Hello,

We are a start-up that inspects pipelines and power lines. Our battery multicopters come home after some twenty minutes, so we want a survey drone of our own with six rotors and a hydrogen fuel cell. The first six must be with our crews by spring. After that we need 60 a year.

It carries 3 kg of our instruments, up to 200 mm tall. They hang from four M4 screws on a 100 x 50 mm pattern and plug into a five-pole M12 socket for data and up to 4 A. Loaded, the drone should fly for 45 minutes and weigh at most 20 kg. It also needs a small stabilised camera of its own that looks 140 degrees to either side, straight down, and 20 degrees above the horizon.

Our service partner supports fuel cells of 2.4 kW at 52 V. The cylinders are leased: 4.7 litres, 35 MPa, 110 g of hydrogen, 137 mm across, 430 mm long plus a short M18 x 1.5 neck. One person must be able to swap one at the roadside without tools.

For gusts, our pilots want full thrust of at least 1.7 times the loaded weight. If the gas fails, there must be 90 seconds of power left to land. Leaked hydrogen must not collect inside. The drone works in light rain and lands on grass verges at up to 1 m/s. It travels ready to fly in a covered trailer with 2.1 x 2.1 m of floor and 700 mm of height, whichever way the blades stand.

We aim at a build cost of EUR 25,000, and can't pay for any single tool above EUR 3,000. The maker is a light-metal and plastics workshop with two fitters. It can't lay up composites.

## Design

**1. Loads and power first**

I budget 14.3 kg for the fuelled aircraft, 17.3 kg with payload. Since the structure can't be laminated, it may come out heavier, so I size power for 18 kg.

- Hover: 18 x 9.81 / 6 = 29 N per rotor.
- Full thrust: 58 N per rotor; I design the motor mounts for 60 N.
- Payload: 3 kg at 2 g is 60 N in flight, and 88 N at 3 g in a hard landing.
- Hard landing: 3 g on one skid, so 18 x 9.81 x 3 / 2 = 265 N per leg.

**2. Large, slow propellers, because the stack is fixed at 2.4 kW**

With 23 inch propellers I estimate 9.1 g/W, so hover takes 18,000 / 9.1 = 2.0 kW, or 2.1 kW with the auxiliaries. For the same thrust, power rises as diameter falls: 18 inch propellers would need 2.0 x 23 / 18 = 2.6 kW, more than the stack gives.

All neighbouring rotors stand 670 mm apart, which leaves 85 mm between blade circles. A regular hexagon at that spacing is 1,924 mm wide. I pull the side pair in to 625 mm from the centre and set the other four at 690 mm. The outline becomes 1,834 x 1,791 mm, nearly square like the trailer floor.

**3. The stack carries the hover, batteries carry the peaks**

Full thrust draws 150 A at 41 V, about 6.2 kW. A stack for that would be far outside the supported class. Two 6S packs of 2.2 Ah in series supply 93 A of it; the converter supplies 57 A. The same packs land the aircraft if gas fails: 44.4 V x 2.2 Ah = 98 Wh, and 80% of that lasts 2.2 minutes at 2.1 kW.

**4. Cylinder on its back, outside the hull**

Standing on the lower plate at 407 mm, the 430 mm cylinder would reach 837 mm even without its neck, too tall for the trailer. Slung below, it would take the payload's place. It therefore lies in a trough in the lid, with its top at 590 mm.

Two webbing bands with hook and loop hold it on foam pads. A yoke on the tail stands between dome and regulator and stops sliding and turning. Gas and signal leads unplug by hand.

**5. Fuel cell beneath, air straight through**

The 80 cells lie under the lower plate. Air enters through filtered slots in the belly sides, and two 92 mm fans blow it down. At 0.65 V a cell, the stack makes about 2.2 kW of heat. At half the fans' free flow (0.08 kg/s) the air warms by 27 K. Disc springs on six tie rods put 6 x 630 N = 3.8 kN on the cells, and still 6 x 440 N = 2.6 kN once these have settled by 0.4 mm.

Hydrogen rises, so each shoulder of the lid has four vent slots near its top and a leak sensor under its roof. The controller shuts the gas valves at 1% hydrogen.

**6. Two plates hold six equal arms**

At full thrust an arm puts 60 N x 531 mm = 32 N m into its socket. A single 3 mm plate, bent over a 40 mm width, would see 530 MPa and yield. Two 3 mm 6061 plates with 30 mm sockets between them take the moment as about 970 N in each plate's own plane.

The arms are 25 x 1.2 mm 6061 tube. At the socket's edge the stress is 60 N x 511 mm / 510 mm3 = 60 MPa, a quarter of yield; the cross-bolt hole and fatigue are still to be calculated. Both bends have a 180 mm radius and 38 degrees, so one die makes every arm. Folding joints would add play and parts, and the trailer takes the aircraft open.

**7. Direct-drive rotors**

- Hover: 333 W at 3,900 rpm needs at most 0.82 N m; the motor is rated 1.0.
- Full thrust: 25 A x 41 V at 5,500 rpm is at most 1.8 N m; its peak is 2.0.
- Lift passes from bell to shaft head, then through a clip and shim into the lower 688 bearing. Torque goes from bell to propeller through the clamped joint.
- The motor screws clamp on aluminium sleeves, so the nylon pod can't creep under them.
- The motor controllers' fins hang in the rotor wash.

**8. Legs that leave room for the payload**

The payload plate hangs on four posts under the centre, 236 mm above ground. Legs are 14 x 1 mm tube. The skid stands 90 mm outboard of the brace, so in the hard landing sideways bending alone gives 265 N x 90 mm / 124 mm3 = 192 MPa. The foot, 74 mm along the skid from the leg, adds up to 265 x 74 / 124 = 158 MPa fore and aft, 249 MPa in all. That exceeds 6061's 240, so I choose 7075 with about 480; the notch of the brace pin's hole must be added before release.

**9. Camera isolated from the rotors**

Four silicone balls of 1.8 N/mm in all carry 0.2 kg: 15 Hz, against 65 Hz from the rotors in hover. At 180 degrees/s reached in 0.1 s:

- Pan needs at most 0.016 N m, with all the mass taken at 50 mm; the motor gives 0.05.
- Roll needs at most 0.004 N m of its 0.05, with 0.14 kg taken at 30 mm.
- Tilt needs at most 0.002 N m of its 0.025, with 0.09 kg taken at 26 mm.

If the centre of mass lies 5 mm off the axis, its weight adds 0.007 N m on roll and 0.004 N m on tilt.

Leads run through the hollow shafts, and pegs stop each axis beyond its range.

**10. Making 60 a year without large tools**

- Hull, lid, tail, pods and brackets: sintered PA12. An injection mould for the hull alone would break the tool limit. Printing also allows lugs, ribs and frames in one piece.
- Plates: laser-cut 6061, with reamed holes for clinch nuts.
- Arms: bent tube. Legs, braces and skids: sawn tube, drilled in jigs.
- Motor bases, bells, shafts and hub plates: turned. Bells, bases and hub plates are then milled.
- Stack end plates and band anchors: milled.
- Arm and leg sockets: sawn from bar, bored and drilled.
- Foam seals, pads, gaskets and copper links: cut from sheet.
- Feet: EPDM from a small press mould.
- Bought: cell pack, regulator, valves, fans, batteries, motor parts, controllers, carbon propellers, cameras, radio and antennas.

**11. Leads and hoses**

Each arm carries a power lead behind a 30 A fuse and a throttle lead. Rubber bungs hold them clear of the cross bolt. A 6 mm hose runs from regulator through a tail coupling to the inlet valve; a 4 mm hose vents the purge under the belly.

**12. Assembly**

1. Press nuts into the lower plate; hang the finished stack, payload posts and battery holder.
2. Join and leak-test the inner gas hose while it is open to reach.
3. Fit boards, sockets and upper plate.
4. Raise the hull round the frame; add leg sockets, tail, fan cowl, payload plate and landing gear.
5. Push in the finished arms; then drive cross bolts and clamp bolts.
6. Close the lid; fit saddles, gimbal, batteries and cylinder.
7. Check rotation, then fit the propellers.

Batteries leave through a tail door with two thumb screws. The fans are reached by taking off the payload plate and then the cowl.

**13. Check against the brief**

- Payload 3 kg, 200 mm tall, M4 pattern, socket: met; 233 mm is free under the screw heads. The payload hangs in the stack's warm exhaust, about 27 K above ambient; I must ask whether your instruments bear that, or else add a deflector.
- 45 minutes loaded: to be tested. 40 A through 80 cells uses 2.0 g/min, so 110 g gives 55 minutes; with purge and unused gas I expect about 50. A payload that draws its full 4 A takes 0.18 kW more and leaves about 46, which is a thin margin: if the test shows under 45, weight must come off.
- 20 kg: met by budget, 17.3 to 18 kg; to be weighed.
- 2.4 kW at 52 V: met; 52 V x 46 A = 2.4 kW.
- Thrust 1.7 times weight: 348 / 177 N = 1.97 by calculation; to be tested.
- 90 s without gas: about 130 s by calculation from full packs; to be tested. Peaks drain them, and 90 s at 2.1 kW takes 53 Wh, which is 54% of their 98 Wh. With the 20% that stays unused, the controller must hold back 54 + 20 = 74% of their charge.
- Camera angles: met; pan 160 degrees each way, tilt 120 down and 30 up, for 140, 90 and 20. A front leg crosses the view at 90 degrees to the side, and further aft the payload can hide part of it. Your pilots have yet to say if that will do; if not, the gimbal must move forward.
- Trailer: met at 1,834 x 1,791 x 590 mm in 2,100 x 2,100 x 700. The arms don't fold, and taking one off means opening the lid.
- Tool-free swap: missed for a bare cylinder, since the regulator must be screwed over to it; met if each cylinder keeps its own regulator. I therefore supply one for every leased cylinder, fitted while it is empty, since the neck has no valve of its own, and leak-tested in the workshop; each spare then costs a regulator more. The lessor still has to agree, and until then the need stays missed.
- Leaked hydrogen: vents and sensors are there; to be tested.
- Light rain: to be tested. The motors have only shielded bearings and varnish; if water gets in, they need sealed bearings.
- Landing at 1 m/s: to be tested. A loaded drop at 2 m/s would bend the undamped legs. At 1 m/s, 3 g takes 1² / (3 x 9.81) = 0.034 m of spring travel, which isn't shown; their stiffness and peak load have to be worked out first.
- First six by spring: still open, since the bought parts set the date; no shell waits for a mould.
- 60 a year: not shown; the two fitters' hours per aircraft are needed.
- EUR 25,000: not costed. Printed shells, one arm for six places and plain tube legs serve it.
- Tool limit: not costed. The feet need a small mould and the arms a bending die.
- Changing the stack is a workshop job with arms and legs off, because the belly has no hatch large enough.

design.py (build123d, millimetres) builds the pieces and their assembly, and ends with product, the parts list, where each made piece names the folder of its shop programs. Its other words: bodies: what moves as one, the first standing still; joins: how the copies of a body hold; joints: a tree, each at 0 in the pose drawn; cables: drawn only; order: each copy with the way it comes from, and how far; show: about six seconds of the product at work; yearly: how many are made in a year; spec: the ratings, loads, sizes and flows of such a product; drives: what moves each axis; tools: tool points with their payload; balances: it walks, flies, swims or balances. Part 1 of 4:

FILE: design.py
"""Hydrogen fuel cell hexacopter for survey flights. The nose points to -y, the skids stand on z = 0."""

import functools
import math

from build123d import *



# Rotors: bearing of the arm, reach, hand (1 turns anticlockwise from above), bearing of the blades
SIDE_REACH, CORNER_REACH, CORNER_ANGLE = 625, 690, 61
ROTORS = [
    (-CORNER_ANGLE, CORNER_REACH, -1, 26),
    (0, SIDE_REACH, 1, 88),
    (CORNER_ANGLE, CORNER_REACH, -1, -31),
    (180 - CORNER_ANGLE, CORNER_REACH, 1, 27),
    (180, SIDE_REACH, -1, 88),
    (180 + CORNER_ANGLE, CORNER_REACH, 1, -33),
]

# Arm
ARM_D, ARM_WALL = 25, 1.2
ARM_Z, ARM_RISE = 422, 108
ARM_BEND_R, ARM_BEND = 180, 38
ARM_SPAN = 549  # inner end to rotor axis
ARM_ROOT, ARM_TIP = 202, 50  # straight ends
ARM_SLOPE = (ARM_RISE - 2 * ARM_BEND_R * (1 - math.cos(math.radians(ARM_BEND)))) / math.sin(math.radians(ARM_BEND))
ARM_END = ARM_ROOT + 2 * ARM_BEND_R * math.sin(math.radians(ARM_BEND)) + ARM_SLOPE * math.cos(math.radians(ARM_BEND)) + ARM_TIP
ARM_BOLT_AT, ARM_BOLT_D = 18, 4.2  # cross bolt, from the inner end
ARM_RIVET_AT, RIVET_HOLE = 12, 3.1  # rivet of the pod, from the outer end
COLLAR_D, COLLAR_PROUD, COLLAR_SPIGOT_D, COLLAR_SPIGOT, COLLAR_BORE = 33, 4, 29, 3, 25.5
COLLAR_GROOVE, COLLAR_GROOVE_Z = (27.4, 2), 0.8  # diameter and width for an O-ring 25 x 1.5
BUNG_D, BUNG_T, POWER_LEAD, THROTTLE_LEAD = 23, 3, (6, 6.5), (2.5, -5)  # rubber bungs shut the tube and hold each lead: its diameter, off the axis
LEAD_IN = 0.6

# Pod, measured from the rotor axis on its top face
POD_H = 27
POD_Z = ARM_Z + ARM_RISE + POD_H / 2
POD_NECK = [(-86, 13.5, 13.2), (-72, 13.7, 12), (-58, 15, 9), (-44, 17.5, 5.5), (-30, 21.5, 3), (-17, 25.5, 2), (-4, 27, 2)]  # x, half width, edge radius
POD_TIP = 37
POD_DRAIN, POD_DRAIN_Y, POD_FENCE, POD_FENCE_X = (8, 3), 18, (1.5, 28, 6.7), 9  # the fence keeps the leads off the shaft
DOME_X, DOME_D, DOME_H, DOME_SUNK = 19, 30, 17, 0.8
HOOK, HOOK_R, HOOK_BARB = (5, 1.2, 7), 13.4, 0.7  # two hooks hold the dome: width, thickness, length
DRIVER, DRIVER_X = (28, 22, 17), -12  # motor controller; it shuts a window in the pod's floor, with its fins in the rotor's wash
DRIVER_FLANGE, DRIVER_FINS, DRIVER_SCREW = 1.5, (7, 3.4, 1.2, 5), (-9.5, 15)  # fins: number, pitch, thickness, height
PHASE_Y, PHASE_Z, PHASE_PITCH = -6.5, -22.5, 2.4  # its three sockets

# Motor, measured from the same point
BASE_D, BASE_T, BASE_PCD, BASE_SCREW_ANGLE = 48, 5, 42, 60  # the screws stay clear of the dome
SLEEVE_D, SLEEVE_L, WASHER_D, WASHER_T = 6, 15, 9, 0.8  # they clamp through aluminium sleeves; ISO 7093 washers lie under the pod's pillars
BASE_TUBE_D, BASE_TUBE_H, BASE_SHOULDER_D, BASE_BORE = 22, 13, 26, 14
BASE_VENT_D, BASE_VENT_R = 8, 18
BEARING_688 = (8, 16, 5)  # bore, outside, width
BEARING_PRESS = 0.015  # N7
STATOR_D, STATOR_Z, STATOR_H, STATOR_SLOTS = 62, 2.5, 8, 24
RING_D, RING_BORE, RING_Z, MAGNETS = 69, 66.5, 1.5, 28
BELL_D, BELL_BORE, BELL_SPIGOT = 70, 64, 1.3
BELL_RIM_Z, BELL_WEB_Z, BELL_TOP_Z, BELL_HUB_Z = 12, 14, 16, 20
BELL_HUB_D, BELL_BOSS_D, BELL_LEAD_IN = 26, 10.4, 0.3
SPOKES, SPOKE_W, SPOKE_ROOT_R, SPOKE_FILLET = 8, 2.6, 15, 1.7
SHAFT_D, SHAFT_PLAY, SHAFT_PRESS, SHAFT_HEAD_D, SHAFT_HEAD = 8, 0.01, 0.03, 10, 1.5  # g6 in the bearings, tight in the bell
SHAFT_PILOT_D, SHAFT_TOP_Z, SHAFT_END_Z = 5.95, 25.5, -8
SHIM_T, CLIP_T, CLIP_GROOVE_D = 0.5, 0.7, 6  # DIN 6799 size 6
SHAFT_SEAT_Z = BELL_HUB_Z - SHAFT_HEAD - 0.1  # underside of its head
CLIP_Z = -BASE_T - SHIM_T - CLIP_T

# Propeller, 23 inch: radius, both edges, height at mid-chord, pitch angle, thickness
BLADE = [
    (0, 15, -15, 0.25, 0, 4),
    (16, 15, -15, 0.25, 0, 4),
    (32, 16, -15, 0.4, 3, 4),
    (48, 19.5, -16, 0.8, 8, 4),
    (64, 27, -18.5, 1.4, 11, 4),
    (80, 36, -21.5, 1.8, 12.5, 4),
    (96, 41, -22, 1.9, 12.5, 3.9),
    (112, 39.5, -21, 1.7, 12, 3.7),
    (144, 34.5, -18, 1, 11, 3.3),
    (176, 28.5, -14.5, 0, 10, 2.9),
    (208, 22, -11, -1.1, 9, 2.5),
    (240, 15, -7.5, -2.2, 8, 2.1),
    (264, 9.5, -4.5, -3, 7.5, 1.7),
    (280, 5.5, -2.5, -3.6, 7, 1.4),
    (292, 1, -1, -4, 7, 1.1),
]
BLADE_EDGE = 0.4
PROP_HUB_D, PROP_HUB_T, PROP_BORE, PROP_PCD = 25, 4.5, 6, 16
PROP_PLATE_T, PROP_SCREW_D, PROP_SINK_D = 4, 3.2, 6.8

# Fuselage
HULL_SIDE, HULL_CORNER, HULL_NOSE = 123, 205, 201  # its three kinds of wall, from the centre
WALL = 2
DECK_Z, STEP_Z, BELLY_Z = 450, 397, 329
BELLY_INSET = (14, 23)  # at the step and at the floor
CHIN_HALF = (77, 63)
LEDGE, LEDGE_T = 7, 2.5
SEAM_Y, SEAM = 160, 0.3  # the tail comes off here
LAP, LAP_LINE = 6, [(44, 442.7), (61, 468), (70, 480), (84, 480), (102, 471), (111, 460), (113, 450)]  # the lid laps over a tongue of the tail: length; x and z
SEAL_T, SEAL_GAP, RIM_SEAL_IN = 1, 0.7, 3.5  # closed-cell foam under the lid's edges
LID_VENT, LID_VENT_Z, LID_VENT_PITCH, LID_BROW = (16, 2.4), 490.3, (36, 4), (66, 492, 1.5)  # gas leaves each shoulder at its top, under a brow (x, z, thickness)
SUMP, SUMP_Y, SUMP_Z = (192, 280, 50), -27, 322.5  # the floor is let down under the stack: width, length, radius
COWL, COWL_SCREW = [(SUMP_Z, 150, 222), (275, 108, 200)], (83, 90)  # z, width and length of the fan cowl
LID_WALL = 1.8
LID = [(DECK_Z, 118, 200, 197, 14), (462, 117.5, 196.5, 185, 14), (474, 115.5, 192, 173, 14), (484, 111.5, 185.5, 163, 14), (491, 105, 178, 156, 12), (495, 95, 169, 151, 10)]  # z, side, corner, nose, radius
LID_Z = LID[-1][0]
TROUGH = [(41.5, 445), (57.5, 470), (72, 499)]
LID_CORNER_SCREW_R, LID_TAB_X, LID_SIDE_SCREW = 196.5, 115.5, (27, 458)
HULL_SCREW = (110.5, 112)
TAIL_SCREW_Y, TAIL_SCREW_Z, TAIL_SCREW_X = 152, 422, 50
INLETS, INLET = 14, (10, 42, 13.5)  # air slots a side; width, height, pitch
INLET_Z = 364
GRILLE, GRILLE_SLOT = (48, 9.5, 2, 20), (45, 7.5)  # pitches and counts of the outlet
FLOOR_HOLE_Y = -186  # purge vent, gimbal's lead and static port
FLOOR_GROMMET, LID_GROMMET, GROMMET_GAP = (4, 6, 9), (3, 5, 8), 1.5  # bore, hole, flange
FILTER, FILTER_GAP, FILTER_LIP = (196, 52, 3), 2.1, (4, 2)  # tucked in from outside, and squeezed under the lip of a frame
PANEL = (84, 32, 19)  # nose panel: width, height, depth
PANEL_Z = 362
PANEL_LUG, PANEL_LUG_AT, PANEL_SCREW_AT = (6.6, 10, 11), (12.4, -11.6), 6  # it is screwed from below to two lugs of the hull
LIGHT_X, LIGHT_Z, LIGHT_DEPTH = 28.5, 363, 4.8
PILOT_CAMERA_Z, PILOT_CAMERA, PILOT_LENS_D = 358, 16, 14
LAMP_BOARD_D, BOARD_T, LEDS = 22, 1.6, (8.4, 3, 30)  # their circle, number and first bearing

# Cylinder and its cradle
TANK_D, TANK_WALL, TANK_Z = 137, 7, 520
TANK_FRONT, TANK_REAR = -150, 143  # centres of the domes
TANK_NECK_Y = 219
REGULATOR_MID, REGULATOR_SOLENOID, REGULATOR_OUTLET = 20, 32, 52  # behind the neck; below the axis
BAND_Y, BAND_W, BAND_T = 103, 15, 1.2
BAND_LOOP_R, BAND_LAP, BAND_CLOSE = 1.3, 23, 38  # each end turns past the half circle round a pin; one is box-stitched to the band
BAND_TAIL, BAND_TAPE_T = 60, 1  # the other is pulled tight by hand and laid back over so many degrees of the cylinder, on 11 cm2 of hook and loop
BAND_NECK, BAND_TAIL_NECK = ((2 * BAND_LOOP_R - gap - (2 * BAND_LOOP_R + BAND_T) * (1 - math.cos(math.radians(BAND_CLOSE)))) / math.sin(math.radians(BAND_CLOSE)) for gap in (0.05, BAND_TAPE_T))
BAND_PIN_X = TANK_D / 2 + BAND_T + BAND_LOOP_R
ANCHOR, ANCHOR_PIN_D, ANCHOR_SINK_D, WELL_DRAIN = (20, 22, 5), 2.5, 9.2, 2  # flush with the lid, on a post from the upper plate
ANCHOR_PIN_X, ANCHOR_SCREW_X, ANCHOR_FORK = 3.5, 14, 8  # from its inner end
ANCHOR_X, ANCHOR_Z, ANCHOR_R = BAND_PIN_X - ANCHOR_PIN_X, LID_Z - ANCHOR[2], 6
ANCHOR_PIN_HOLE = ANCHOR_PIN_D - 0.02
BAND_PIN_Z = ANCHOR_Z + ANCHOR[2] / 2
BAND_RISE = TANK_Z - BAND_PIN_Z - (2 * BAND_LOOP_R + BAND_T) * math.sin(math.radians(BAND_CLOSE)) - BAND_TAIL_NECK * math.cos(math.radians(BAND_CLOSE))
POST_H, SADDLE_FOOT = 50, 4
SADDLE_W, SADDLE_ANGLE, SADDLE_SCREW_X = 16, 38, 22
SADDLE_RIB = 6  # ribs under the trough stand on the upper plate, and carry the saddles' wedges
PAD, PAD_SQUEEZE = (26, 16, 6), 2  # firm foam, the bands' spring: they keep three quarters of their 100 N as the cylinder empties and shrinks
YOKE = [(184, 444), (200, 434), (201, 434), (224.7, 470), (224.7, 522), (210.1, 522), (210.1, 495)]  # y and z of the tail's yoke, which stands between dome and regulator
YOKE_W, YOKE_SLOT, YOKE_WINDOW, YOKE_EAR, YOKE_EAR_Z = 42, 31, (452, 490), (4.5, 6, 10), 489  # its ears keep the regulator upright

# Antennas
GNSS_X, GNSS_Y, GNSS_D = 86, 80, 46
MAST_D, MAST_L, MAST_LEAN, MAST_Z, MAST_SOCKET = 5, 68, 22, 2, 8
GNSS_SCREW_Y, GNSS_PAD_T = 7, 4
WHIP = (92, -175.5)

# Landing gear
TUBE_D, TUBE_WALL = 14, 1
SKID_X, SKID_Z, SKID_L = 243, 16, 494
SKID_DRAIN_D = 3
LEG_Y, LEG_SPLAY = 158, 19
BRACE_Z = 278
BRACE_X = SKID_X - (BRACE_Z - SKID_Z) * math.tan(math.radians(LEG_SPLAY))
TEE_D, TEE_BORE, TEE_RUN, TEE_BRANCH, TEE_STOP = 17, 14.3, 34, 29, 10
SKID_TEE_D, SKID_BRANCH, SKID_WEB, SKID_PIN_AT = 21, 40, 6, 22  # a thick wall and a web strengthen the skid's nylon tee
SPRING_PIN_D, SPRING_PIN_L = 3, 20  # ISO 8752; the legs are pinned in their tees, and the gimbal's hanger on its brace
BRACE_L = round(2 * (BRACE_X - TEE_STOP - 1))
FOOT_D, FOOT_L, FOOT_BORE, FOOT_END, FOOT_GROOVES = 32, 38, 13.4, 4, (8, 19)

# Frame
PLATE_T = 3
SOCKET_L, SOCKET_W, SOCKET_H, SOCKET_SLIT, SOCKET_BOLT = 40, 40, 30, 1, (14, 15.8)
SOCKET_BORE, SOCKET_SHOULDER_D = ARM_D + 0.1, 23  # the arm stops on the shoulder, in line with the cross bolt
LOWER_Z, UPPER_Z = ARM_Z - SOCKET_H / 2 - PLATE_T, ARM_Z + SOCKET_H / 2
LOWER_OUTLINE = [(115.5, 21.5), (104, 21.5), (104, 92), (115.5, 104), (115.5, 163.5), (100, 163.5), (66, 180)]  # one quarter
UPPER_OUTLINE = [(115, 21.5), (100, 21.5), (90, 34), (88, 108), (106, 148), (69, 168.5), (42, 128)]
LEG_TOP_X = SKID_X - (LOWER_Z - SKID_Z) * math.tan(math.radians(LEG_SPLAY))
LEG_BLOCK, LEG_BLOCK_R, LEG_BLOCK_OFF = (24, 18, 44), 4, 3  # the leg's axis lies off the middle
LEG_SEAT, LEG_BOLT_AT = 19, 32  # down the leg's axis from the plate
LEG_SCREWS_X, LEG_TAP_DEPTH, LEG_BORE, LEG_BOLT_D = (102, 110.5), 9.5, TUBE_D + 0.1, 3.2
LEG_DOWELS_X, LEG_DOWEL_IN, LEG_DOWEL_L = (104, 112.5), 5.5, 8  # two spring pins set each leg socket square
BRACE_AT, SKID_AT = ((LOWER_Z - z) / math.cos(math.radians(LEG_SPLAY)) for z in (BRACE_Z, SKID_Z))
LEG_L, LEG_PINS_AT = round(SKID_AT - LEG_SEAT - TEE_STOP), (BRACE_AT, SKID_AT - SKID_PIN_AT)
PAYLOAD_PLATE, PAYLOAD_Z, PAYLOAD_HOLES = (192, 72), 236, (100, 50)  # under the centre of mass, with four M4 nuts for the user's load
PAYLOAD_POST, PAYLOAD_POST_D, PAYLOAD_TAP_DEPTH = (88, 28), 8, 9.5
PAYLOAD_POST_L = LOWER_Z - PAYLOAD_Z - PLATE_T
PAYLOAD_WINDOWS, PAYLOAD_SOCKET = [(0, 0, 76, 44), (-72, 0, 28, 34), (72, 0, 28, 34)], (-66, 130)

# Fuel cell
STACK_Y, STACK_Z = -32, 364
CELLS, CELL_PITCH, CELL_W, CELL_H = 80, 2.6, 150, 60
COLLECTOR_T, GASKET_T, GASKET_GAP = 1, 3, 2.6  # the tie rods squeeze the gaskets
GASKET_W, GASKET_TONGUE = CELL_W + 4, (89, 19)  # they insulate the collectors, stand out all round them, and lie under their tabs
END_PLATE, END_LUG_X, END_LUG_W, END_RADIUS = (172, 62, 12), 24, 14, 3.5
END_TAP_DEPTH, VALVE_TAP_DEPTH = 9.5, 8
END_POCKET, END_POCKETS_X, END_POCKET_Y = (20, 25, 9), (17.5, 40.5), 14
END_Y = CELLS * CELL_PITCH / 2 + COLLECTOR_T + GASKET_GAP  # inner faces of the end plates
TIE_ROD, MIDDLE_ROD_Z, MIDDLE_LUG, TIE_ROD_L = (80, 20), 34, (11, 78), 265
ROD_WASHER_T, ROD_PROUD, ROD_SLEEVE = 0.8, 7.4, (5, 210)
DISC, DISC_SETS, DISC_STACK_L = (4.2, 8), 8, 10  # sets of three DIN 2093 A springs on each rod: 11.2 free, 630 N as fitted, and 440 N once the cells have settled 0.4
STACK_FLOAT, SHOULDER = 2, (5, 3.1)  # the rear end plate slides so far each way, on shoulder screws in slots
PORT_X, PORT_D, VALVE_SCREW_Z, VALVE = 66, 4, 12, (15, 34, 14)
VALVE_NOZZLE_X, FEED_HOSE, PURGE_HOSE = 49, 6, 4
PORT_LINER_D = 6  # a PTFE tube lines each wet port, from the collector to the valve
TAB_X, TAB_W = 94, 13
STACK_PINS, STACK_PIN_D, STACK_PIN_L, STACK_PIN_IN = [(PORT_X, -11), (PORT_X, 11)], 4, 14, 6  # they keep the cells in line
STACK_PIN_HOLE, STACK_PIN_DEPTH = STACK_PIN_D - 0.04, 7
SHROUD_T, SHROUD_SCREW_X, SHROUD_DEPTH = 3, 66, 15
FAN_S, FAN_T, FAN_P, FAN_BORE, FAN_HUB, FAN_PITCH = 92, 38, 82.5, 88, 42, 94
FAN_HOLE, FAN_COLLAR = 4.3, 9
FAN_Z = STACK_Z - END_PLATE[1] / 2 - SHROUD_DEPTH - FAN_T
BATTERY, BATTERY_Y, BATTERY_Z = (34, 105, 43), 145, 366
HOLDER_SCREWS = [(x, y) for x in (-32, 32) for y in (122, 172)]
HOLDER_WALL, XT60, XT60_PITCH, BATTERY_NOSE = 1.6, (16, 16, 8), 7.2, 12  # each pack's plug stands on its top, and mates as the pack slides home
BAY_PLAY, BAY_ROOF, BAY_FLARE, BAY_MOUTH, BATTERY_PAD = 1, 2, 1.5, 4, (22, 60, 3)  # each side; over the pack, where a foam pad gives; the lead-in and its depth
BAY_X, HOLDER_TOP, SOCKET_Y = BATTERY[0] / 2 + BAY_PLAY + 1.5, BATTERY[2] / 2 + BAY_ROOF + HOLDER_WALL, BATTERY[1] / 2 - BATTERY_NOSE - XT60[1] / 2  # from the middle of the holder
BAYS, HOLDER_END = (2 * (BAY_X + BAY_PLAY) + BATTERY[0], BATTERY[2] + BAY_ROOF), BATTERY[1] / 2 - HOLDER_WALL
DOOR, DOOR_Z, DOOR_SCREW_Z = (86, 72, 2.5), BATTERY_Z + BAY_ROOF / 2, 30.5
BULKHEAD, BUTTON, TAIL_PLUG = (52, 380), (24, 422), (-24, 422)  # x and z on the tail
BULKHEAD_LUG = (19, 4)  # the gas coupling sits in a lug of the battery holder: its hose is joined and leak-tested before the shells go on

# Electronics between the plates (size, y, screw pitch)
STANDOFF_H = 8
SHELF_Z = LOWER_Z + STANDOFF_H
POWER_BOARD, POWER_BOARD_R, POWER_BOARD_Y, POWER_BOARD_SCREWS = (104, 84), 3, -10, (95, 75)
ARM_PLUG_X, SIDE_PLUG_Y, LAMP_PLUG_X, NOSE_PLUG_Y = 31, POWER_LEAD[1] - POWER_BOARD_Y, 14, -20  # from the middle of the power board
BUS_TERMINAL, BUS_TERMINAL_AT, BUS_LINK = (10, 10, 8.5), (7.5, 34), (11, 34, 2)  # two copper links feed it: width, between their screws, thickness
BUS_PINS, BUS_PIN_HOLE = [(2.54 * (i - 1.5), 2.54 * (j - 1.5)) for i in range(4) for j in range(4)], 1.6
AUTOPILOT, AUTOPILOT_Y, AUTOPILOT_SCREWS = (48, 42, 16), -103, (57, 32)
CELL_CONTROLLER, CELL_CONTROLLER_Y, CELL_CONTROLLER_SCREWS = (78, 56, 20), 93, (87, 44)
GAP_PAD, GAP_PAD_WINDOW, GAP_PAD_NOTCH = (78, 52, 6), (64, 22, 9), 13  # squeezed under the fuel cell controller, it takes its heat to the lower plate; the window: width, length, y
BATTERY_PLUG_X, PAYLOAD_PLUG, CONTROLLER_PLUG = 12, (-14, 12.5), (26, 5)  # from its middle; the last is for a fan and a valve
STATIC_PORT = (17, 12, 5)  # the barometer's nipple on the flight controller: x, height, length
RADIO, RADIO_Y, RADIO_SCREWS = (40, 24, 12), -160, (49, 14)
SENSOR_AT, SENSOR_H = (74, -50), 50  # one reaches up under the roof of each shoulder
LOWER_WINDOWS = [(0, -10, 76, 62), (0, -103, 42, 44), (0, -66, 90, 14), (0, 51, 90, 26), (0, 102, 68, 24), (0, 147, 52, 54), (0, -160, 34, 22), *[(x, y, 32, 60) for x in (-78, 78) for y in (-66, 66)]]  # x, y, width, length
UPPER_WINDOWS = [(0, 0, 112, 180)]  # the boards lift out through it
GNSS_LEAD_X = GNSS_X - 9.5
PLATE_GROMMET, PLATE_GROMMET_X = (7, 10, 13), 72
AERIAL_PLUG, AERIAL_PLUG_Y = (8, 22, 6), 50  # width, length, height of its axis

# Gimbal, measured from the centre of the head
HEAD_Z, HEAD_D, HEAD_FLAT, HEAD_SPLIT = 174, 52, 22.5, -13
LENS_D, LENS_Y, CAMERA, BEZEL_SCREW_Z = 27, -27, 19, 17
CAMERA_L, PILOT_CAMERA_L, CAMERA_PLAY = 24, 12, 0.3  # their cases
HEAD_PAD_D, HEAD_PAD_AT = 8, (17, -28)  # a raised pad on the head, leaning forward and to the right
HANGER, HANGER_Z, HANGER_RING_X, HANGER_RING = (50, 52, 3), 85, 16, (20, 6)
DAMPER, DAMPER_AT, DAMPER_NECK = (12, 10), (17, 18), 5.5  # hollow balls, 1.8 N/mm in all under 0.2 kg: 15 Hz, a quarter of the rotors' speed
MOUNT, MOUNT_SKIRT = (49, 51, 3), 11
MOUNT_Z = HANGER_Z - DAMPER[1] - MOUNT[2]
GIMBAL_MOTOR, GIMBAL_MOTOR_PCD = (28, 14), 19  # pan and roll
TILT_MOTOR, TILT_MOTOR_PCD = (22, 11), 14
FORK_IN, FORK_T, FORK_BACK, FORK_H, FORK_HUB_D = 24, 6, 31, 14, 22
PAN_ARM_T = 5
STOP_R, STOP_W, STOP_LAP = 18.5, 4, 5  # pegs beyond each range keep the leads from winding up
BEARING_683, TILT_SEAT_D, TILT_SEAT_DEPTH = (3, 7, 3), 7.02, 4.5

# Holes
M2_CLEAR, M25_CLEAR, M3_CLEAR, M4_CLEAR, M5_CLEAR = 2.4, 2.9, 3.4, 4.5, 5.5
CLINCH_HOLE, INSERT_HOLE, M4_INSERT_HOLE, PILOT_29, PILOT_22 = {3: 4.2, 4: 5.4}, 4, 5, 2.3, 1.7
PITCH = {2: 0.4, 2.5: 0.45, 3: 0.5, 4: 0.7, 5: 0.8}

UP = (Align.CENTER, Align.CENTER, Align.MIN)
DOWN = (Align.CENTER, Align.CENTER, Align.MAX)
CUT = Mode.SUBTRACT
SIDES = (-1, 1)
TO_X, TO_MINUS_X, TO_Y, TO_MINUS_Y, TO_FLOOR = Rot(0, 90, 0), Rot(0, -90, 0), Rot(-90, 0, 0), Rot(90, 0, 0), Rot(180, 0, 0)  # where z then points


def polar(r, angle):
    return r * math.cos(math.radians(angle)), r * math.sin(math.radians(angle))


def four(x, y):
    return [(i * x, j * y) for i in SIDES for j in SIDES]


def circle_of(d, count=4, start=45):
    return [polar(d / 2, start + 360 * k / count) for k in range(count)]


def whole(quarter):
    """An outline that is symmetric about both axes, from its first quarter."""
    half = [*quarter, *[(-x, y) for x, y in reversed(quarter)]]
    return [*half, *[(-x, -y) for x, y in half]]


def rounded(points, radius=0, plane=Plane.XY):
    with BuildSketch(plane) as outline:
        Polygon(*points, align=None)
        if radius:
            fillet(outline.vertices(), radius)
    return outline.sketch


def turned(profile):
    """The solid that a profile of (radius, z) gives about z."""
    with BuildPart() as solid:
        revolve(rounded(profile, plane=Plane.XZ), Axis.Z)
    return solid.part


def bore(places, d, depth):
    """Holes that run from each place along its z."""
    with Locations(*places):
        Cylinder(d / 2, depth, align=UP, mode=CUT)


def boss(places, d, height):
    with Locations(*places):
        Cylinder(d / 2, height, align=UP)


def lead_in(places, d):
    """A chamfer at the mouth of each hole of that diameter."""
    with Locations(*places):
        Cone(d / 2 + LEAD_IN, d / 2 - LEAD_IN, 2 * LEAD_IN, align=UP, mode=CUT)


def ring(inner, outer, height):
    with BuildPart() as part:
        Cylinder(outer / 2, height, align=UP)
        Hole(inner / 2)
    return part.part


# Places that several pieces share
STATIONS = [Rot(0, 0, angle) * Pos(reach, 0, 0) for angle, reach, _, _ in ROTORS]
PODS = [station * Pos(0, 0, POD_Z) for station in STATIONS]
BELLS = [pod * Rot(0, 0, blades - angle) for pod, (angle, _, _, blades) in zip(PODS, ROTORS)]
SOCKETS = [station * Pos(ARM_BOLT_AT - ARM_SPAN, 0, ARM_Z) for station in STATIONS]
SLIT_SIDES = [1, 1, -1, 1, 1, 1]  # the third socket is turned over, so that a driver reaches its clamp bolts past the tail
LEAD_SIDES = [1, 1, -1, 1, -1, -1]  # the side of each arm on which its power lead lies
ARMS = [station * Pos(-ARM_SPAN, 0, ARM_Z) for station in STATIONS]
COLLARS = [Rot(0, 0, angle) * Pos(HULL_SIDE if reach == SIDE_REACH else HULL_CORNER, 0, ARM_Z) * TO_X for angle, reach, _, _ in ROTORS]
LEG_CORNERS = [Pos(0, y, 0) * Rot(0, 0, turn) for turn in (180, 0) for y in (-LEG_Y, LEG_Y)]
LEG_TOPS = [corner * Pos(LEG_TOP_X, 0, LOWER_Z) * Rot(0, -LEG_SPLAY, 0) for corner in LEG_CORNERS]
LEG_PINS = [top * Pos(0, -SPRING_PIN_L / 2, -down) * TO_Y for down in LEG_PINS_AT for top in LEG_TOPS]
BASE_SCREWS = four(*polar(BASE_PCD / 2, BASE_SCREW_ANGLE))
TIE_RODS = [*four(*TIE_ROD), *[(0, s * MIDDLE_ROD_Z) for s in SIDES]]
NOSE = Pos(0, -HULL_NOSE, PANEL_Z) * TO_MINUS_Y
PANEL_LUGS = [Pos(s * PANEL_LUG_AT[0], PANEL_LUG_AT[1]) for s in SIDES]
PANEL_SCREWS = [lug * Pos(0, 0, PANEL_SCREW_AT) * TO_Y for lug in PANEL_LUGS]
FLOOR_HOLES = [Pos(x, FLOOR_HOLE_Y, BELLY_Z) for x in (-VALVE_NOZZLE_X, 0, VALVE_NOZZLE_X)]
LID_HOLES = [Pos(s * GNSS_LEAD_X, GNSS_Y, LID_Z) * TO_FLOOR for s in SIDES]
LID_CORNER_SCREWS = [polar(LID_CORNER_SCREW_R, angle) for angle in (-CORNER_ANGLE, 180 + CORNER_ANGLE)]
SIDEWAYS = {-1: TO_MINUS_X, 1: TO_X}
ANCHOR_POSTS = four(ANCHOR_X + ANCHOR_SCREW_X, BAND_Y)
END_PLATES = [Pos(0, STACK_Y, STACK_Z) * Rot(0, 0, turn) * Pos(0, -END_Y, 0) * TO_MINUS_Y for turn in (0, 180)]
STACK_FRONT, STACK_REAR = (STACK_Y + s * (END_Y + END_PLATE[2] / 2) for s in SIDES)  # the middle of each end plate
STACK_SCREWS, STACK_SLOTS = ([(s * END_LUG_X, y) for s in SIDES] for y in (STACK_FRONT, STACK_REAR))
LEG_DOWELS = [(x, y) for at in LEG_DOWELS_X for x, y in four(at, LEG_Y - LEG_DOWEL_IN)]
BELLY_LEAN = math.degrees(math.atan2(BELLY_INSET[1] - BELLY_INSET[0], STEP_Z - BELLY_Z))
INLET_X = HULL_SIDE - BELLY_INSET[0] - (STEP_Z - INLET_Z) * math.tan(math.radians(BELLY_LEAN))
INLET_WALLS = [Pos(0, STACK_Y, 0) * Rot(0, 0, turn) * Pos(INLET_X, 0, INLET_Z) * Rot(0, BELLY_LEAN, 0) * Rot(90, 90, 0) for turn in (0, 180)]  # z points out
MAST_TOP = (MAST_L * math.sin(math.radians(MAST_LEAN)), MAST_Z + MAST_L * math.cos(math.radians(MAST_LEAN)))


# ---------------------------------------------------------------- fuselage

def plan(z, side, corner, nose, radius):
    """The eight-sided outline of the fuselage; its corner walls are square to the arms."""
    c, s = polar(1, CORNER_ANGLE)
    return rounded(whole([(side, (corner - side * c) / s), ((corner - nose * s) / c, nose)]), radius, Plane.XY.offset(z))


def hull_plan(z, inset, radius=9):
    return plan(z, HULL_SIDE - inset, HULL_CORNER - inset, HULL_NOSE - inset, radius)


def trough(wall, reach):
    (x0, z0), (x1, z1), (x2, z2) = TROUGH
    with BuildPart() as channel:
        with BuildSketch(Plane.XZ):
            with BuildLine():
                for s in SIDES:
                    ThreePointArc((s * (x0 + 0.6 * wall), z0 - wall), (s * (x1 + 1.2 * wall), z1), (s * (x2 + 1.1 * wall), z2))
                Line((-x0 - 0.6 * wall, z0 - wall), (x0 + 0.6 * wall, z0 - wall))
                Line((-x2 - 1.1 * wall, z2), (x2 + 1.1 * wall, z2))
            make_face()
        extrude(amount=reach, both=True)
    return channel.part


def hull_body(wall):
    """Band, belly and chin: the outside, or with a wall the room within."""
    top = DECK_Z - LEDGE_T * bool(wall)
    with BuildPart() as chin:
        extrude(hull_plan(BELLY_Z + wall, wall, 9 - wall), STEP_Z - BELLY_Z, dir=(0, 0, 1))
        high, low = (half - wall for half in CHIN_HALF)
        taper = rounded([(-low, BELLY_Z + wall), (low, BELLY_Z + wall), (high, STEP_Z + wall), (-high, STEP_Z + wall)], plane=Plane.XZ)
        extrude(taper, HULL_NOSE + 5, both=True, mode=Mode.INTERSECT)
    lean = wall * (BELLY_INSET[1] - BELLY_INSET[0]) / (STEP_Z - BELLY_Z)
    with BuildPart() as body:
        extrude(hull_plan(STEP_Z + wall, wall, 9 - wall), top - STEP_Z - wall, dir=(0, 0, 1))
        if not wall:
            chamfer(body.edges().group_by(Axis.Z)[-1], 1.2)
        loft([hull_plan(BELLY_Z + wall, BELLY_INSET[1] + wall - lean, 9 - wall), hull_plan(STEP_Z + wall, BELLY_INSET[0] + wall - lean, 9 - wall)])
        add(chin.part)
    return body.part


@functools.cache
def lower_shell():
    with BuildPart() as shell:
        add(hull_body(0))
        add(hull_body(WALL), mode=CUT)
        extrude(hull_plan(DECK_Z, LEDGE, 5), -2 * LEDGE_T, dir=(0, 0, 1), mode=CUT)
        add(trough(0, HULL_NOSE + 5), mode=CUT)
        add(trough(LID_WALL + SEAM, HULL_NOSE - WALL), mode=CUT)
        bore([collar * Pos(0, 0, -5) for collar in COLLARS], COLLAR_SPIGOT_D + 0.3, 10)
        with Locations(*[top * Pos(-LEG_BLOCK_OFF, 0, 0) for top in LEG_TOPS]):
            add(leg_bar(0.4, 0), mode=CUT)
    return shell.part


@functools.cache
def lid_body(wall):
    sections = [plan(z - wall * (z - DECK_Z) / (LID_Z - DECK_Z), side - wall, corner - 1.1 * wall, nose - 1.4 * wall, radius - wall) for z, side, corner, nose, radius in LID]
    with BuildPart() as body:
        loft(sections)
    return body.part


@functools.cache
def upper_shell():
    with BuildPart() as room:
        add(lid_body(LID_WALL))
        add(trough(LID_WALL, HULL_NOSE + 5), mode=CUT)
    with BuildPart() as floor:
        add(trough(LID_WALL, HULL_NOSE - WALL - SEAM))
        split(bisect_by=Plane.XY.offset(DECK_Z), keep=Keep.BOTTOM)
    with BuildPart() as shell:
        add(lid_body(0))
        add(room.part, mode=CUT)
        add(floor.part)
        add(trough(0, HULL_NOSE + 5), mode=CUT)
    return shell.part


def under_lap(depth):
    """The section of all that lies more than depth under the lid's lap."""
    half = [*LAP_LINE, (LAP_LINE[-1][0], STEP_Z)]
    with BuildSketch() as section:
        Polygon(*[(-x, z) for x, z in half], *reversed(half), align=None)
        if depth:
            offset(amount=-depth, kind=Kind.INTERSECTION)
    return section.sketch


def lap_strip(top, bottom, y0, y1):
    """A strip across trough and shoulders, between two depths under the lap."""
    with BuildSketch() as section:
        add(under_lap(top))
        add(under_lap(bottom), mode=CUT)
        Rectangle(2 * HULL_SIDE, 2 * UPPER_Z, mode=CUT)
        with Locations((-HULL_SIDE, 0), (HULL_SIDE, 0)):
            Rectangle(HULL_SIDE / 2, 2 * (DECK_Z + SEAM), mode=CUT)
    with BuildPart() as strip:
        extrude(Plane.XZ.offset(-y0) * section.sketch, y1 - y0, dir=(0, 1, 0))
    return strip.part


def lap_flange(depth, y0, y1):
    """It fills from the upper shell down to a depth under the lap."""
    with BuildPart() as flange:
        add(lid_body(LID_WALL / 2))
        with Locations((0, SEAM_Y, UPPER_Z)):
            Box(2 * TROUGH[1][0], 4 * LAP, DECK_Z + 1 - UPPER_Z, align=UP)
        with Locations((0, (y0 + y1) / 2, DECK_Z)):
            Box(2 * HULL_SIDE, y1 - y0, 2 * HULL_SIDE, mode=Mode.INTERSECT)
        add(trough(LID_WALL / 2, HULL_NOSE), mode=CUT)
        extrude(Plane.XZ * under_lap(depth), HULL_NOSE, dir=(0, 1, 0), mode=CUT)
    return flange.part


def nose_strip(top, bottom, start, height):
    """A strip under the nose end of the trough, between two depths under its face."""
    with BuildPart() as strip:
        add(trough(bottom, HULL_NOSE))
        add(trough(top, HULL_NOSE), mode=CUT)
        with Locations((0, start, height)):
            Box(2 * HULL_SIDE, LAP, HULL_SIDE, align=(Align.CENTER, Align.MIN, Align.MAX), mode=Mode.INTERSECT)
    return strip.part


def rim_strip(inside):
    """Along the left ledge, from the trough's edge to the tail."""
    with BuildSketch() as strip:
        add(hull_plan(0, RIM_SEAL_IN, 8))
        add(hull_plan(0, inside, 5), mode=CUT)
        with Locations((TROUGH[0][0] + 6, SEAM_Y)):
            Rectangle(HULL_SIDE, 2 * HULL_NOSE, align=(Align.MIN, Align.MAX), mode=Mode.INTERSECT)
        with Locations(*LID_CORNER_SCREWS):
            Circle(INSERT_HOLE / 2 + 1, mode=CUT)
    return strip.sketch


def make_rim_seal():
    with BuildPart() as seal:
        extrude(rim_strip(LEDGE), SEAL_T, dir=(0, 0, 1))
    return seal.part


def make_lap_seal():
    return lap_strip(SEAL_GAP - SEAL_T, SEAL_GAP, SEAM_Y - LAP, SEAM_Y)


def make_nose_seal():
    return nose_strip(LID_WALL + SEAL_GAP - SEAL_T, LID_WALL + SEAL_GAP, WALL + SEAM - HULL_NOSE, DECK_Z - SEAL_GAP - SEAM)


def make_hull():
    face = Pos(0, -HULL_NOSE, 0)
    tab_y, tab_z = LID_SIDE_SCREW
    with BuildPart() as hull:
        add(lower_shell())
        split(bisect_by=Plane.XZ.offset(-SEAM_Y), keep=Keep.TOP)
        # seats for the frame, the lid and the tail
        seats = [Pos(x, y, LOWER_Z) * TO_FLOOR for x, y in four(*HULL_SCREW)]
        boss(seats, 9, LOWER_Z - STEP_Z - 0.5)
        bore(seats, INSERT_HOLE, 5.8)
        seats = [Pos(x, y, DECK_Z) * TO_FLOOR for x, y in LID_CORNER_SCREWS]
        boss(seats, 8, 7)
        bore(seats, INSERT_HOLE, 5.5)
        for s in SIDES:
            with Locations((s * (LID_TAB_X - 3), tab_y, DECK_Z + 4.5)):
                Box(6, 10, 16)
            with Locations((s * (LID_TAB_X + 1.5), tab_y, DECK_Z - 0.5)):
                Box(10, 10, 3, align=DOWN)
            bore([Pos(s * LID_TAB_X, tab_y, tab_z) * SIDEWAYS[-s]], INSERT_HOLE, 6)
            bore([Pos(s * (HULL_SIDE - 5), TAIL_SCREW_Y, TAIL_SCREW_Z) * SIDEWAYS[s]], M3_CLEAR, 6)
            bore([Pos(s * TAIL_SCREW_X, TAIL_SCREW_Y, BELLY_Z)], M3_CLEAR, WALL)
            bore([Pos(s * WHIP[0], WHIP[1], STEP_Z)], 6.5, WALL)  # SMA bulkhead
        # beds of the lid's seals
        bed = Plane.XY.offset(DECK_Z) * rim_strip(LEDGE + 0.4)
        extrude([*bed.faces(), *bed.mirror(Plane.YZ).faces()], SEAL_GAP, dir=(0, 0, -1), mode=CUT)
        add(nose_strip(LID_WALL + SEAL_GAP, 2 * LID_WALL + SEAL_GAP, WALL - 0.5 - HULL_NOSE, DECK_Z - SEAL_GAP - SEAM))
        # the nose: spigots that hold the lamp boards, ways for leads, lugs for the panel
        lights = [face * Pos(s * LIGHT_X, 0, LIGHT_Z) * TO_MINUS_Y for s in SIDES]
        boss(lights, LAMP_BOARD_D, PANEL[2] - LIGHT_DEPTH - BOARD_T)
        bore(lights, LAMP_BOARD_D - 2.4, PANEL[2])
        bore([face * Pos(x, 0, z) * TO_Y for x, z in [(-LIGHT_X, LIGHT_Z), (LIGHT_X, LIGHT_Z), (0, PILOT_CAMERA_Z)]], 8, WALL)
        with Locations(*[NOSE * lug for lug in PANEL_LUGS]):
            Box(*PANEL_LUG, align=(Align.CENTER, Align.MIN, Align.MIN))
        bore([NOSE * screw for screw in PANEL_SCREWS], PILOT_29, PANEL_LUG[1] - 1)
        # air inlets with the filters' frames, the sump with the fans' opening, and holes for hoses, leads and the payload's posts
        (length, height, _), (lip, t) = FILTER, FILTER_LIP
        with Locations(*[wall * Pos(0, 0, -0.5) for wall in INLET_WALLS]):
            Box(length + 5.6, height + 5.6, FILTER_GAP + t + 0.5, align=UP)
        with Locations(*INLET_WALLS):
            Box(length + 0.6, height + 0.6, FILTER_GAP, align=UP, mode=CUT)
            Box(length - 2 * lip, height - 2 * lip, FILTER_GAP + t, align=UP, mode=CUT)
        with BuildSketch(*INLET_WALLS):
            with GridLocations(INLET[2], 0, INLETS, 1):
                RectangleRounded(INLET[0], INLET[1], 4)
        extrude(amount=2 * WALL, both=True, mode=CUT)
        for wall, mode in ((0, Mode.ADD), (WALL, CUT)):
            with BuildSketch(Plane((0, SUMP_Y, SUMP_Z + wall))):
                RectangleRounded(SUMP[0] - 2 * wall, SUMP[1] - 2 * wall, SUMP[2] - wall)
            extrude(amount=BELLY_Z - SUMP_Z, mode=mode)
        bore([Pos(x, y, SUMP_Z) for x, y in four(*PAYLOAD_POST)], PAYLOAD_POST_D + 1, WALL)
        bore([Pos(*PAYLOAD_SOCKET, BELLY_Z)], 16.3, WALL)
        with BuildSketch(Plane((0, STACK_Y, SUMP_Z))):
            RectangleRounded(COWL[0][1] - 2 * WALL, COWL[0][2] - 2 * WALL, 8 - WALL)
        extrude(amount=WALL, mode=CUT)
        seats = [Pos(x, STACK_Y + y, SUMP_Z) for x, y in four(*COWL_SCREW)]
        boss(seats, 8, 7)
        bore(seats, INSERT_HOLE, 5.5)
        bore(FLOOR_HOLES, FLOOR_GROMMET[1], WALL)
        bore([hole * Pos(0, 0, GROMMET_GAP) for hole in FLOOR_HOLES], FLOOR_GROMMET[2] + 2, WALL)
    return hull.part


def make_fan_cowl():
    # the warm air leaves through its floor
    (top, _, _), (floor, _, _) = COWL
    with BuildPart() as cowl:
        with BuildSketch(Plane.XY.offset(top)):
            with Locations(*[(0, s * COWL_SCREW[1]) for s in SIDES]):
                SlotCenterToCenter(2 * COWL_SCREW[0], 12)
        extrude(amount=-WALL)
        for wall, mode in ((0, Mode.ADD), (WALL, CUT)):
            for (z, width, length), lift in zip(COWL, (0, wall)):
                with BuildSketch(Plane.XY.offset(z + lift)):
                    RectangleRounded(width - 2 * wall, length - 2 * wall, 8 - wall)
            loft(mode=mode)
        with BuildSketch(Plane.XY.offset(floor + WALL)):  # a collar round the fans keeps it from being drawn in again
            RectangleRounded(FAN_S + 4.5, FAN_S + FAN_PITCH + 4.5, 5.5)
            RectangleRounded(FAN_S + 1.5, FAN_S + FAN_PITCH + 1.5, 4, mode=CUT)
        extrude(amount=FAN_COLLAR)
        with BuildSketch(Plane.XY.offset(floor)):
            with GridLocations(*GRILLE):
                SlotOverall(*GRILLE_SLOT)
        extrude(amount=WALL, mode=CUT)
        bore([Pos(x, y, top - WALL) for x, y in four(*COWL_SCREW)], M3_CLEAR + 0.6, WALL)
    return cowl.part


def neck_yoke():
    """It keeps the cylinder from sliding and from turning."""
    low, high = YOKE_WINDOW
    rear, top = YOKE[4]
    with BuildPart() as yoke:
        extrude(rounded(YOKE, plane=Plane.YZ), YOKE_W / 2, both=True)
        with BuildSketch(Plane.XZ):
            with Locations((0, top)):
                SlotCenterToCenter(2 * (top - TANK_Z + 1.5), YOKE_SLOT, rotation=90)
                Rectangle(YOKE_SLOT / math.sqrt(2) + 2, YOKE_SLOT / math.sqrt(2) + 2, rotation=45)  # lead-in
            with Locations((0, (low + high) / 2)):
                RectangleRounded(YOKE_SLOT, high - low, 6)
        extrude(amount=-rear, mode=CUT)
        with Locations(*[(s * (YOKE_W - YOKE_EAR[0]) / 2, rear, YOKE_EAR_Z) for s in SIDES]):
            Box(*YOKE_EAR, align=(Align.CENTER, Align.MIN, Align.CENTER))
        floor, wall = TROUGH[0][1] - 1, HULL_NOSE - 1
        for s in SIDES:  # ribs inside the tail
            extrude(rounded([(SEAM_Y + LAP, floor), (wall, floor), (wall, LOWER_Z + 4)], plane=Plane.YZ.offset(s * YOKE_W / 4)), WALL / 2, both=True)
    return yoke.part


def make_tail_cover():
    face = Pos(0, HULL_NOSE, 0)
    with BuildPart() as tail:
        add(lower_shell())
        add(upper_shell())
        split(bisect_by=Plane.XZ.offset(-SEAM_Y - SEAM), keep=Keep.BOTTOM)
        add(neck_yoke())
        # a tongue under the lid, and lugs that reach into the hull
        add(lap_flange(SEAL_GAP + 1, SEAM_Y + SEAM, SEAM_Y + SEAM + WALL))
        add(lap_strip(SEAL_GAP, SEAL_GAP + LID_WALL, SEAM_Y - LAP, SEAM_Y + SEAM + WALL))
        for s in SIDES:
            with Locations((s * (HULL_SIDE - WALL - 3.1), SEAM_Y - 5, TAIL_SCREW_Z)):
                Box(6, 16, 10)
            with Locations((s * (HULL_SIDE - WALL - 2), SEAM_Y + 2, TAIL_SCREW_Z)):
                Box(5, 3, 10)
            bore([Pos(s * (HULL_SIDE - WALL), TAIL_SCREW_Y, TAIL_SCREW_Z) * SIDEWAYS[-s]], INSERT_HOLE, 7)
            with Locations((s * TAIL_SCREW_X, SEAM_Y - 2, BELLY_Z + WALL + 3.1)):
                Box(10, 22, 6)
            with Locations((s * TAIL_SCREW_X, SEAM_Y + 5, BELLY_Z + WALL)):
                Box(10, 8, 2)
            bore([Pos(s * TAIL_SCREW_X, TAIL_SCREW_Y, BELLY_Z + WALL)], INSERT_HOLE, 7)
        # battery opening, gas coupling, button and plug
        seats = [face * Pos(0, 0, DOOR_Z + s * DOOR_SCREW_Z) * TO_MINUS_Y for s in SIDES]
        boss(seats, 8, 7)
        bore(seats, INSERT_HOLE, 5.5)
        with Locations(face * Pos(0, 0, DOOR_Z)):
            Box(BAYS[0] + 2 * BAY_FLARE, 2 * WALL + 2, BAYS[1] + 2 * BAY_FLARE, mode=CUT)
        with Locations(*[face * Pos(s * BAY_X, 0, BATTERY_Z) for s in SIDES]):
            Box(XT60[0] + 4, 2 * WALL + 2, HOLDER_TOP + XT60[2] + BAY_FLARE, align=UP, mode=CUT)
        for (x, z), d in ((BULKHEAD, 12), (BUTTON, 12.3), (TAIL_PLUG, 16.3)):
            bore([face * Pos(x, 0, z) * TO_MINUS_Y], d, WALL + 1)
    return tail.part


def anchor_wells(wall):
    play = wall + 0.4
    with BuildSketch(Plane.XY.offset(ANCHOR_Z - WELL_DRAIN - wall)) as wells:
        with Locations(*[(0, s * BAND_Y) for s in SIDES]):
            RectangleRounded(2 * (ANCHOR_X + ANCHOR[0] + play), ANCHOR[1] + 2 * play, ANCHOR_R + play)
    return wells.sketch

def make_lid():
    tab_y, tab_z = LID_SIDE_SCREW
    corners = [Pos(x, y, DECK_Z) for x, y in LID_CORNER_SCREWS]
    with BuildPart() as pockets:
        boss(corners, 9.4, 22)
        add(lid_body(LID_WALL / 2), mode=Mode.INTERSECT)
    with BuildPart() as wells:
        extrude(anchor_wells(LID_WALL), ANCHOR[2] + WELL_DRAIN + LID_WALL / 2, dir=(0, 0, 1))
        add(trough(LID_WALL / 2, HULL_NOSE), mode=CUT)
    with BuildPart() as ribs:
        x, z = TROUGH[1]
        with Locations(*[(*middle, UPPER_Z + PLATE_T) for middle in four((SADDLE_SCREW_X + x) / 2, BAND_Y)]):
            Box(x - SADDLE_SCREW_X, SADDLE_RIB, z - UPPER_Z - PLATE_T, align=UP)
        add(trough(LID_WALL / 2, HULL_NOSE), mode=CUT)
    with BuildPart() as lid:
        add(upper_shell())
        split(bisect_by=Plane.XZ.offset(-SEAM_Y), keep=Keep.TOP)
        add([pockets.part, wells.part, ribs.part, lap_flange(0, SEAM_Y - LAP, SEAM_Y)])
        extrude(anchor_wells(0), 2 * ANCHOR[2], dir=(0, 0, 1), mode=CUT)
        bore(corners, M3_CLEAR, 3)
        bore([corner * Pos(0, 0, 2) for corner in corners], 6.2, 30)
        sides = [Pos(s * (LID_TAB_X + 0.1), tab_y, tab_z) * SIDEWAYS[s] for s in SIDES]
        boss(sides, 7, 2.4)
        bore(sides, M3_CLEAR, 3)
        bore([side * Pos(0, 0, 2.4) for side in sides], 6.2, 2)
        # feet on the upper plate, and raised rims round the anchor posts
        feet = [Pos(x, y, UPPER_Z + PLATE_T) for x, y in four(SADDLE_SCREW_X, BAND_Y)]
        boss(feet, 12, 4)
        bore(feet, M3_CLEAR, 6)
        rims = [Pos(x, y, ANCHOR_Z - 0.2) * TO_FLOOR for x, y in ANCHOR_POSTS]
        boss(rims, 11.6, WELL_DRAIN)
        bore(rims, 8.8, 2 * WELL_DRAIN)
        # hydrogen vents
        x, z, t = LID_BROW
        pitch, count = LID_VENT_PITCH
        for s in SIDES:
            with Locations((s * (x + WALL), 0, z)):
                Box(2 * WALL + 0.2, pitch * count, t, align=UP)
        with BuildSketch(Plane.YZ):
            with Locations((0, LID_VENT_Z)):
                with GridLocations(pitch, 0, count, 1):
                    SlotOverall(*LID_VENT)
        extrude(amount=TROUGH[-1][0] + WALL, both=True, mode=CUT)
        # pads under the masts, and the ways of their leads
        with Locations(*[(s * (GNSS_X + 2), GNSS_Y - 1, LID_Z - GNSS_PAD_T) for s in SIDES]):
            Box(13, 24, GNSS_PAD_T - 1, align=UP)
        bore([Pos(x, GNSS_Y + y, LID_Z) * TO_FLOOR for x, y in four(GNSS_X, GNSS_SCREW_Y)], M3_CLEAR, GNSS_PAD_T)
        bore(LID_HOLES, LID_GROMMET[1], 2 * LID_WALL)
    return lid.part


def make_nose_panel():
    """Its back lies on z = 0, and y is up."""
    width, height, depth = PANEL
    lights = [Pos(s * LIGHT_X, LIGHT_Z - PANEL_Z, 0) for s in SIDES]
    camera = Pos(0, PILOT_CAMERA_Z - PANEL_Z, 0)
    with BuildPart() as panel:
        with BuildSketch():
            RectangleRounded(width, height, 5)
        extrude(amount=depth)
        fillet(panel.edges().group_by(Axis.Z)[-1], 1.5)
        with BuildSketch(Plane.XY.offset(depth)):
            with Locations(*lights):
                Circle(12)
            with Locations((0, -1)):
                Rectangle(2 * LIGHT_X, 5)
            with Locations(camera):
                Circle(9.5)
        extrude(amount=0.6)
        bore([light * Pos(0, 0, depth - 1) for light in lights], 16, 2)
        bore(lights, LAMP_BOARD_D + 0.4, depth - LIGHT_DEPTH + 2.6)
        bore(lights, LAMP_BOARD_D + 0.8, depth - LIGHT_DEPTH - BOARD_T)  # the hull's spigots have play
        bore([light * Pos(x, y) for light in lights for x, y in circle_of(*LEDS)], 4.3, depth)
        bore([camera], PILOT_LENS_D + 0.4, depth + 1)
        with Locations(camera):
            Box(PILOT_CAMERA + 0.4, PILOT_CAMERA + 0.4, PILOT_CAMERA_L + CAMERA_PLAY, align=UP, mode=CUT)
        with Locations(Pos(0, PANEL_LUG_AT[1])):
            Box(2 * PANEL_LUG_AT[0] + PANEL_LUG[0] + 0.6, PANEL_LUG[1] + 0.4, PANEL_LUG[2] + 0.4, align=(Align.CENTER, Align.MIN, Align.MIN), mode=CUT)
        bore([screw * TO_FLOOR for screw in PANEL_SCREWS], M3_CLEAR, WALL)
        bore([screw * TO_FLOOR * Pos(0, 0, LID_WALL) for screw in PANEL_SCREWS], 6, 4)
    return panel.part


def collar_profile():
    """From the spigot's end round the outside, and back through the bore with its groove."""
    outer, spigot, inner = COLLAR_D / 2, COLLAR_SPIGOT_D / 2, COLLAR_BORE / 2
    groove, low, high = COLLAR_GROOVE[0] / 2, COLLAR_GROOVE_Z, COLLAR_GROOVE_Z + COLLAR_GROOVE[1]
    return [(spigot - 0.5, -COLLAR_SPIGOT), (spigot, 0.5 - COLLAR_SPIGOT), (spigot, 0), (outer, 0), (outer, COLLAR_PROUD - 1.2), (outer - 1.2, COLLAR_PROUD),
            (inner + 0.5, COLLAR_PROUD), (inner, COLLAR_PROUD - 0.5), (inner, high), (groove, high), (groove, low), (inner, low), (inner, -COLLAR_SPIGOT)]


def make_collar():
    return turned(collar_profile())


# ---------------------------------------------------------------- arms and rotors

def make_arm():
    with BuildPart() as arm:
        with BuildLine(Plane.XZ) as path:
            root = Line((0, 0), (ARM_ROOT, 0))
            up = JernArc((ARM_ROOT, 0), (1, 0), ARM_BEND_R, ARM_BEND)
            slope = PolarLine(up @ 1, ARM_SLOPE, ARM_BEND)
            over = JernArc(slope @ 1, slope % 1, ARM_BEND_R, -ARM_BEND)
            Line(over @ 1, (ARM_END, ARM_RISE))
        with BuildSketch(Plane.YZ):
            Circle(ARM_D / 2)
            Circle(ARM_D / 2 - ARM_WALL, mode=CUT)
        sweep(path=path.line)
        bore([Pos(ARM_BOLT_AT, 0, -ARM_D)], ARM_BOLT_D, 2 * ARM_D)
        bore([Pos(ARM_END - ARM_RIVET_AT, 0, ARM_RISE) * TO_FLOOR], RIVET_HOLE, ARM_D)
    return arm.part


def make_arm_bung():
    """The leads are threaded through before they get their plugs."""
    with BuildPart() as bung:
        Cylinder(BUNG_D / 2, BUNG_T, align=UP)
        for d, y in (POWER_LEAD, THROTTLE_LEAD):
            bore([Pos(0, y)], d, BUNG_T)
    return bung.part


def pod_body(wall, rows):
    x, half, radius = POD_NECK[-1]
    with BuildPart() as head:
        with BuildSketch(Plane((x, 0, -wall))):
            Ellipse(POD_TIP - x - wall, half - wall)
        extrude(amount=2 * wall - POD_H)
        if not wall:
            fillet(head.edges().filter_by(GeomType.ELLIPSE), radius)
        split(bisect_by=Plane.YZ.offset(x))
    with BuildPart() as body:
        for x, half, radius in rows:
            with BuildSketch(Plane.YZ.offset(x)):
                with Locations((0, -POD_H / 2)):
                    if wall:
                        Rectangle(2 * (half - wall), POD_H - 2 * wall)
                    else:
                        RectangleRounded(2 * half, POD_H, radius)
        loft()
        add(head.part)
    return body.part


def make_pod():
    screws = [Pos(x, y, -POD_H) for x, y in BASE_SCREWS]
    tube_end = Pos(ARM_END - ARM_SPAN, 0, -POD_H / 2)
    with BuildPart() as pod:
        add(pod_body(0, POD_NECK))
        # room for the controller, pillars and seat for the motor
        add(pod_body(WALL, POD_NECK[4:]), mode=CUT)
        boss([screw * Pos(0, 0, 1) for screw in screws], WASHER_D + 3.4, POD_H - 2)
        with Locations((POD_FENCE_X, 0, -BASE_T - 0.3)):
            Box(*POD_FENCE, align=DOWN)
        seats = [Pos(DRIVER_X + DRIVER_SCREW[0], s * DRIVER_SCREW[1], -POD_H) for s in SIDES]
        boss([seat * Pos(0, 0, 1) for seat in seats], 5.6, 7)
        bore(seats, PILOT_22, 6.5)
        with Locations((DRIVER_X, 0, -POD_H)):
            Box(DRIVER[0] + 0.6, DRIVER[1] + 0.6, DRIVER[2], align=UP, mode=CUT)
        bore([Pos(0, 0, -BASE_T)], BASE_D + 0.3, BASE_T)
        bore(screws, SLEEVE_D + 0.3, POD_H - BASE_T)
        bore(screws, WASHER_D + 0.4, POD_H - BASE_T - SLEEVE_L)
        bore([tube_end * TO_MINUS_X], ARM_D + 0.3, 60)
        lead_in([Pos(POD_NECK[0][0] - LEAD_IN / 2, 0, -POD_H / 2) * TO_X], ARM_D + 0.3)
        bore([tube_end * TO_X], ARM_D - 2 * ARM_WALL, 6)
        bore([tube_end * Pos(-ARM_RIVET_AT, 0, 0) * TO_FLOOR], RIVET_HOLE, POD_H)
        bore([Pos(DOME_X, 0, -POD_H)], DOME_D + 0.3, DOME_SUNK)
        bore([Pos(DOME_X, 0, -POD_H)], 14, WALL)
        for turn in (0, 180):  # a catch and a slot for each hook
            with Locations(Pos(DOME_X, 0, DOME_SUNK - POD_H) * Rot(0, 0, turn) * Pos(0, HOOK_R + 0.1)):
                Box(HOOK[0] + 2, 2, HOOK[2], align=(Align.CENTER, Align.MIN, Align.MIN))
                Box(HOOK[0] + 0.8, HOOK[1] + HOOK_BARB + 0.3, HOOK[2], align=(Align.CENTER, Align.MAX, Align.MIN), mode=CUT)
        with BuildSketch(Plane.XY.offset(-POD_H)):
            with Locations(*[(0, s * POD_DRAIN_Y) for s in SIDES]):
                SlotOverall(*POD_DRAIN, rotation=90)
        extrude(amount=WALL, mode=CUT)  # rain out, and the motor's air in
    return pod.part


def make_lamp_dome():
    """Its rim lies on z = 0."""
    r, skirt = DOME_D / 2, DOME_H - DOME_D / 2
    inner = LAMP_BOARD_D / 2 - 0.8
    with BuildPart() as dome:
        with BuildSketch(Plane.XZ):
            with BuildLine():
                Polyline((r, skirt), (r, 0), (inner + 1, 0), (inner + 1, BOARD_T), (inner, BOARD_T), (r - 1.6, skirt + 2))
                RadiusArc((r - 1.6, skirt + 2), (0, DOME_H - 1.6), 1.2 - r)
                Line((0, DOME_H - 1.6), (0, DOME_H))
                RadiusArc((0, DOME_H), (r, skirt), r)
            make_face()
        revolve(axis=Axis.Z)
        # the barbs' backs slope at 45 degrees, so that it pulls off by hand
        width, t, length = HOOK
        hook = [(HOOK_R - t, 0), (HOOK_R, 0), (HOOK_R, -length), (HOOK_R + HOOK_BARB, -length - HOOK_BARB), (HOOK_R - 0.3, -length - 3), (HOOK_R - t, -length - 3)]
        for s in SIDES:
            extrude(rounded([(s * y, z) for y, z in hook], plane=Plane.YZ), width / 2, both=True)
    return dome.part


def bell_window(inset=0):
    """One opening between two spokes, symmetric about x."""
    with BuildSketch() as window:
        Circle(BELL_BORE / 2 - 0.3 - inset)
        Circle(SPOKE_ROOT_R + inset, mode=CUT)
        apex = (SPOKE_W / 2 + inset) / math.sin(math.pi / SPOKES)
        Polygon((apex, 0), *[(apex + x, y) for x, y in (polar(BELL_D, -180 / SPOKES), polar(BELL_D, 180 / SPOKES))], align=None, mode=Mode.INTERSECT)
        if inset < SPOKE_FILLET:
            fillet(window.vertices(), SPOKE_FILLET - inset)
    return window.sketch
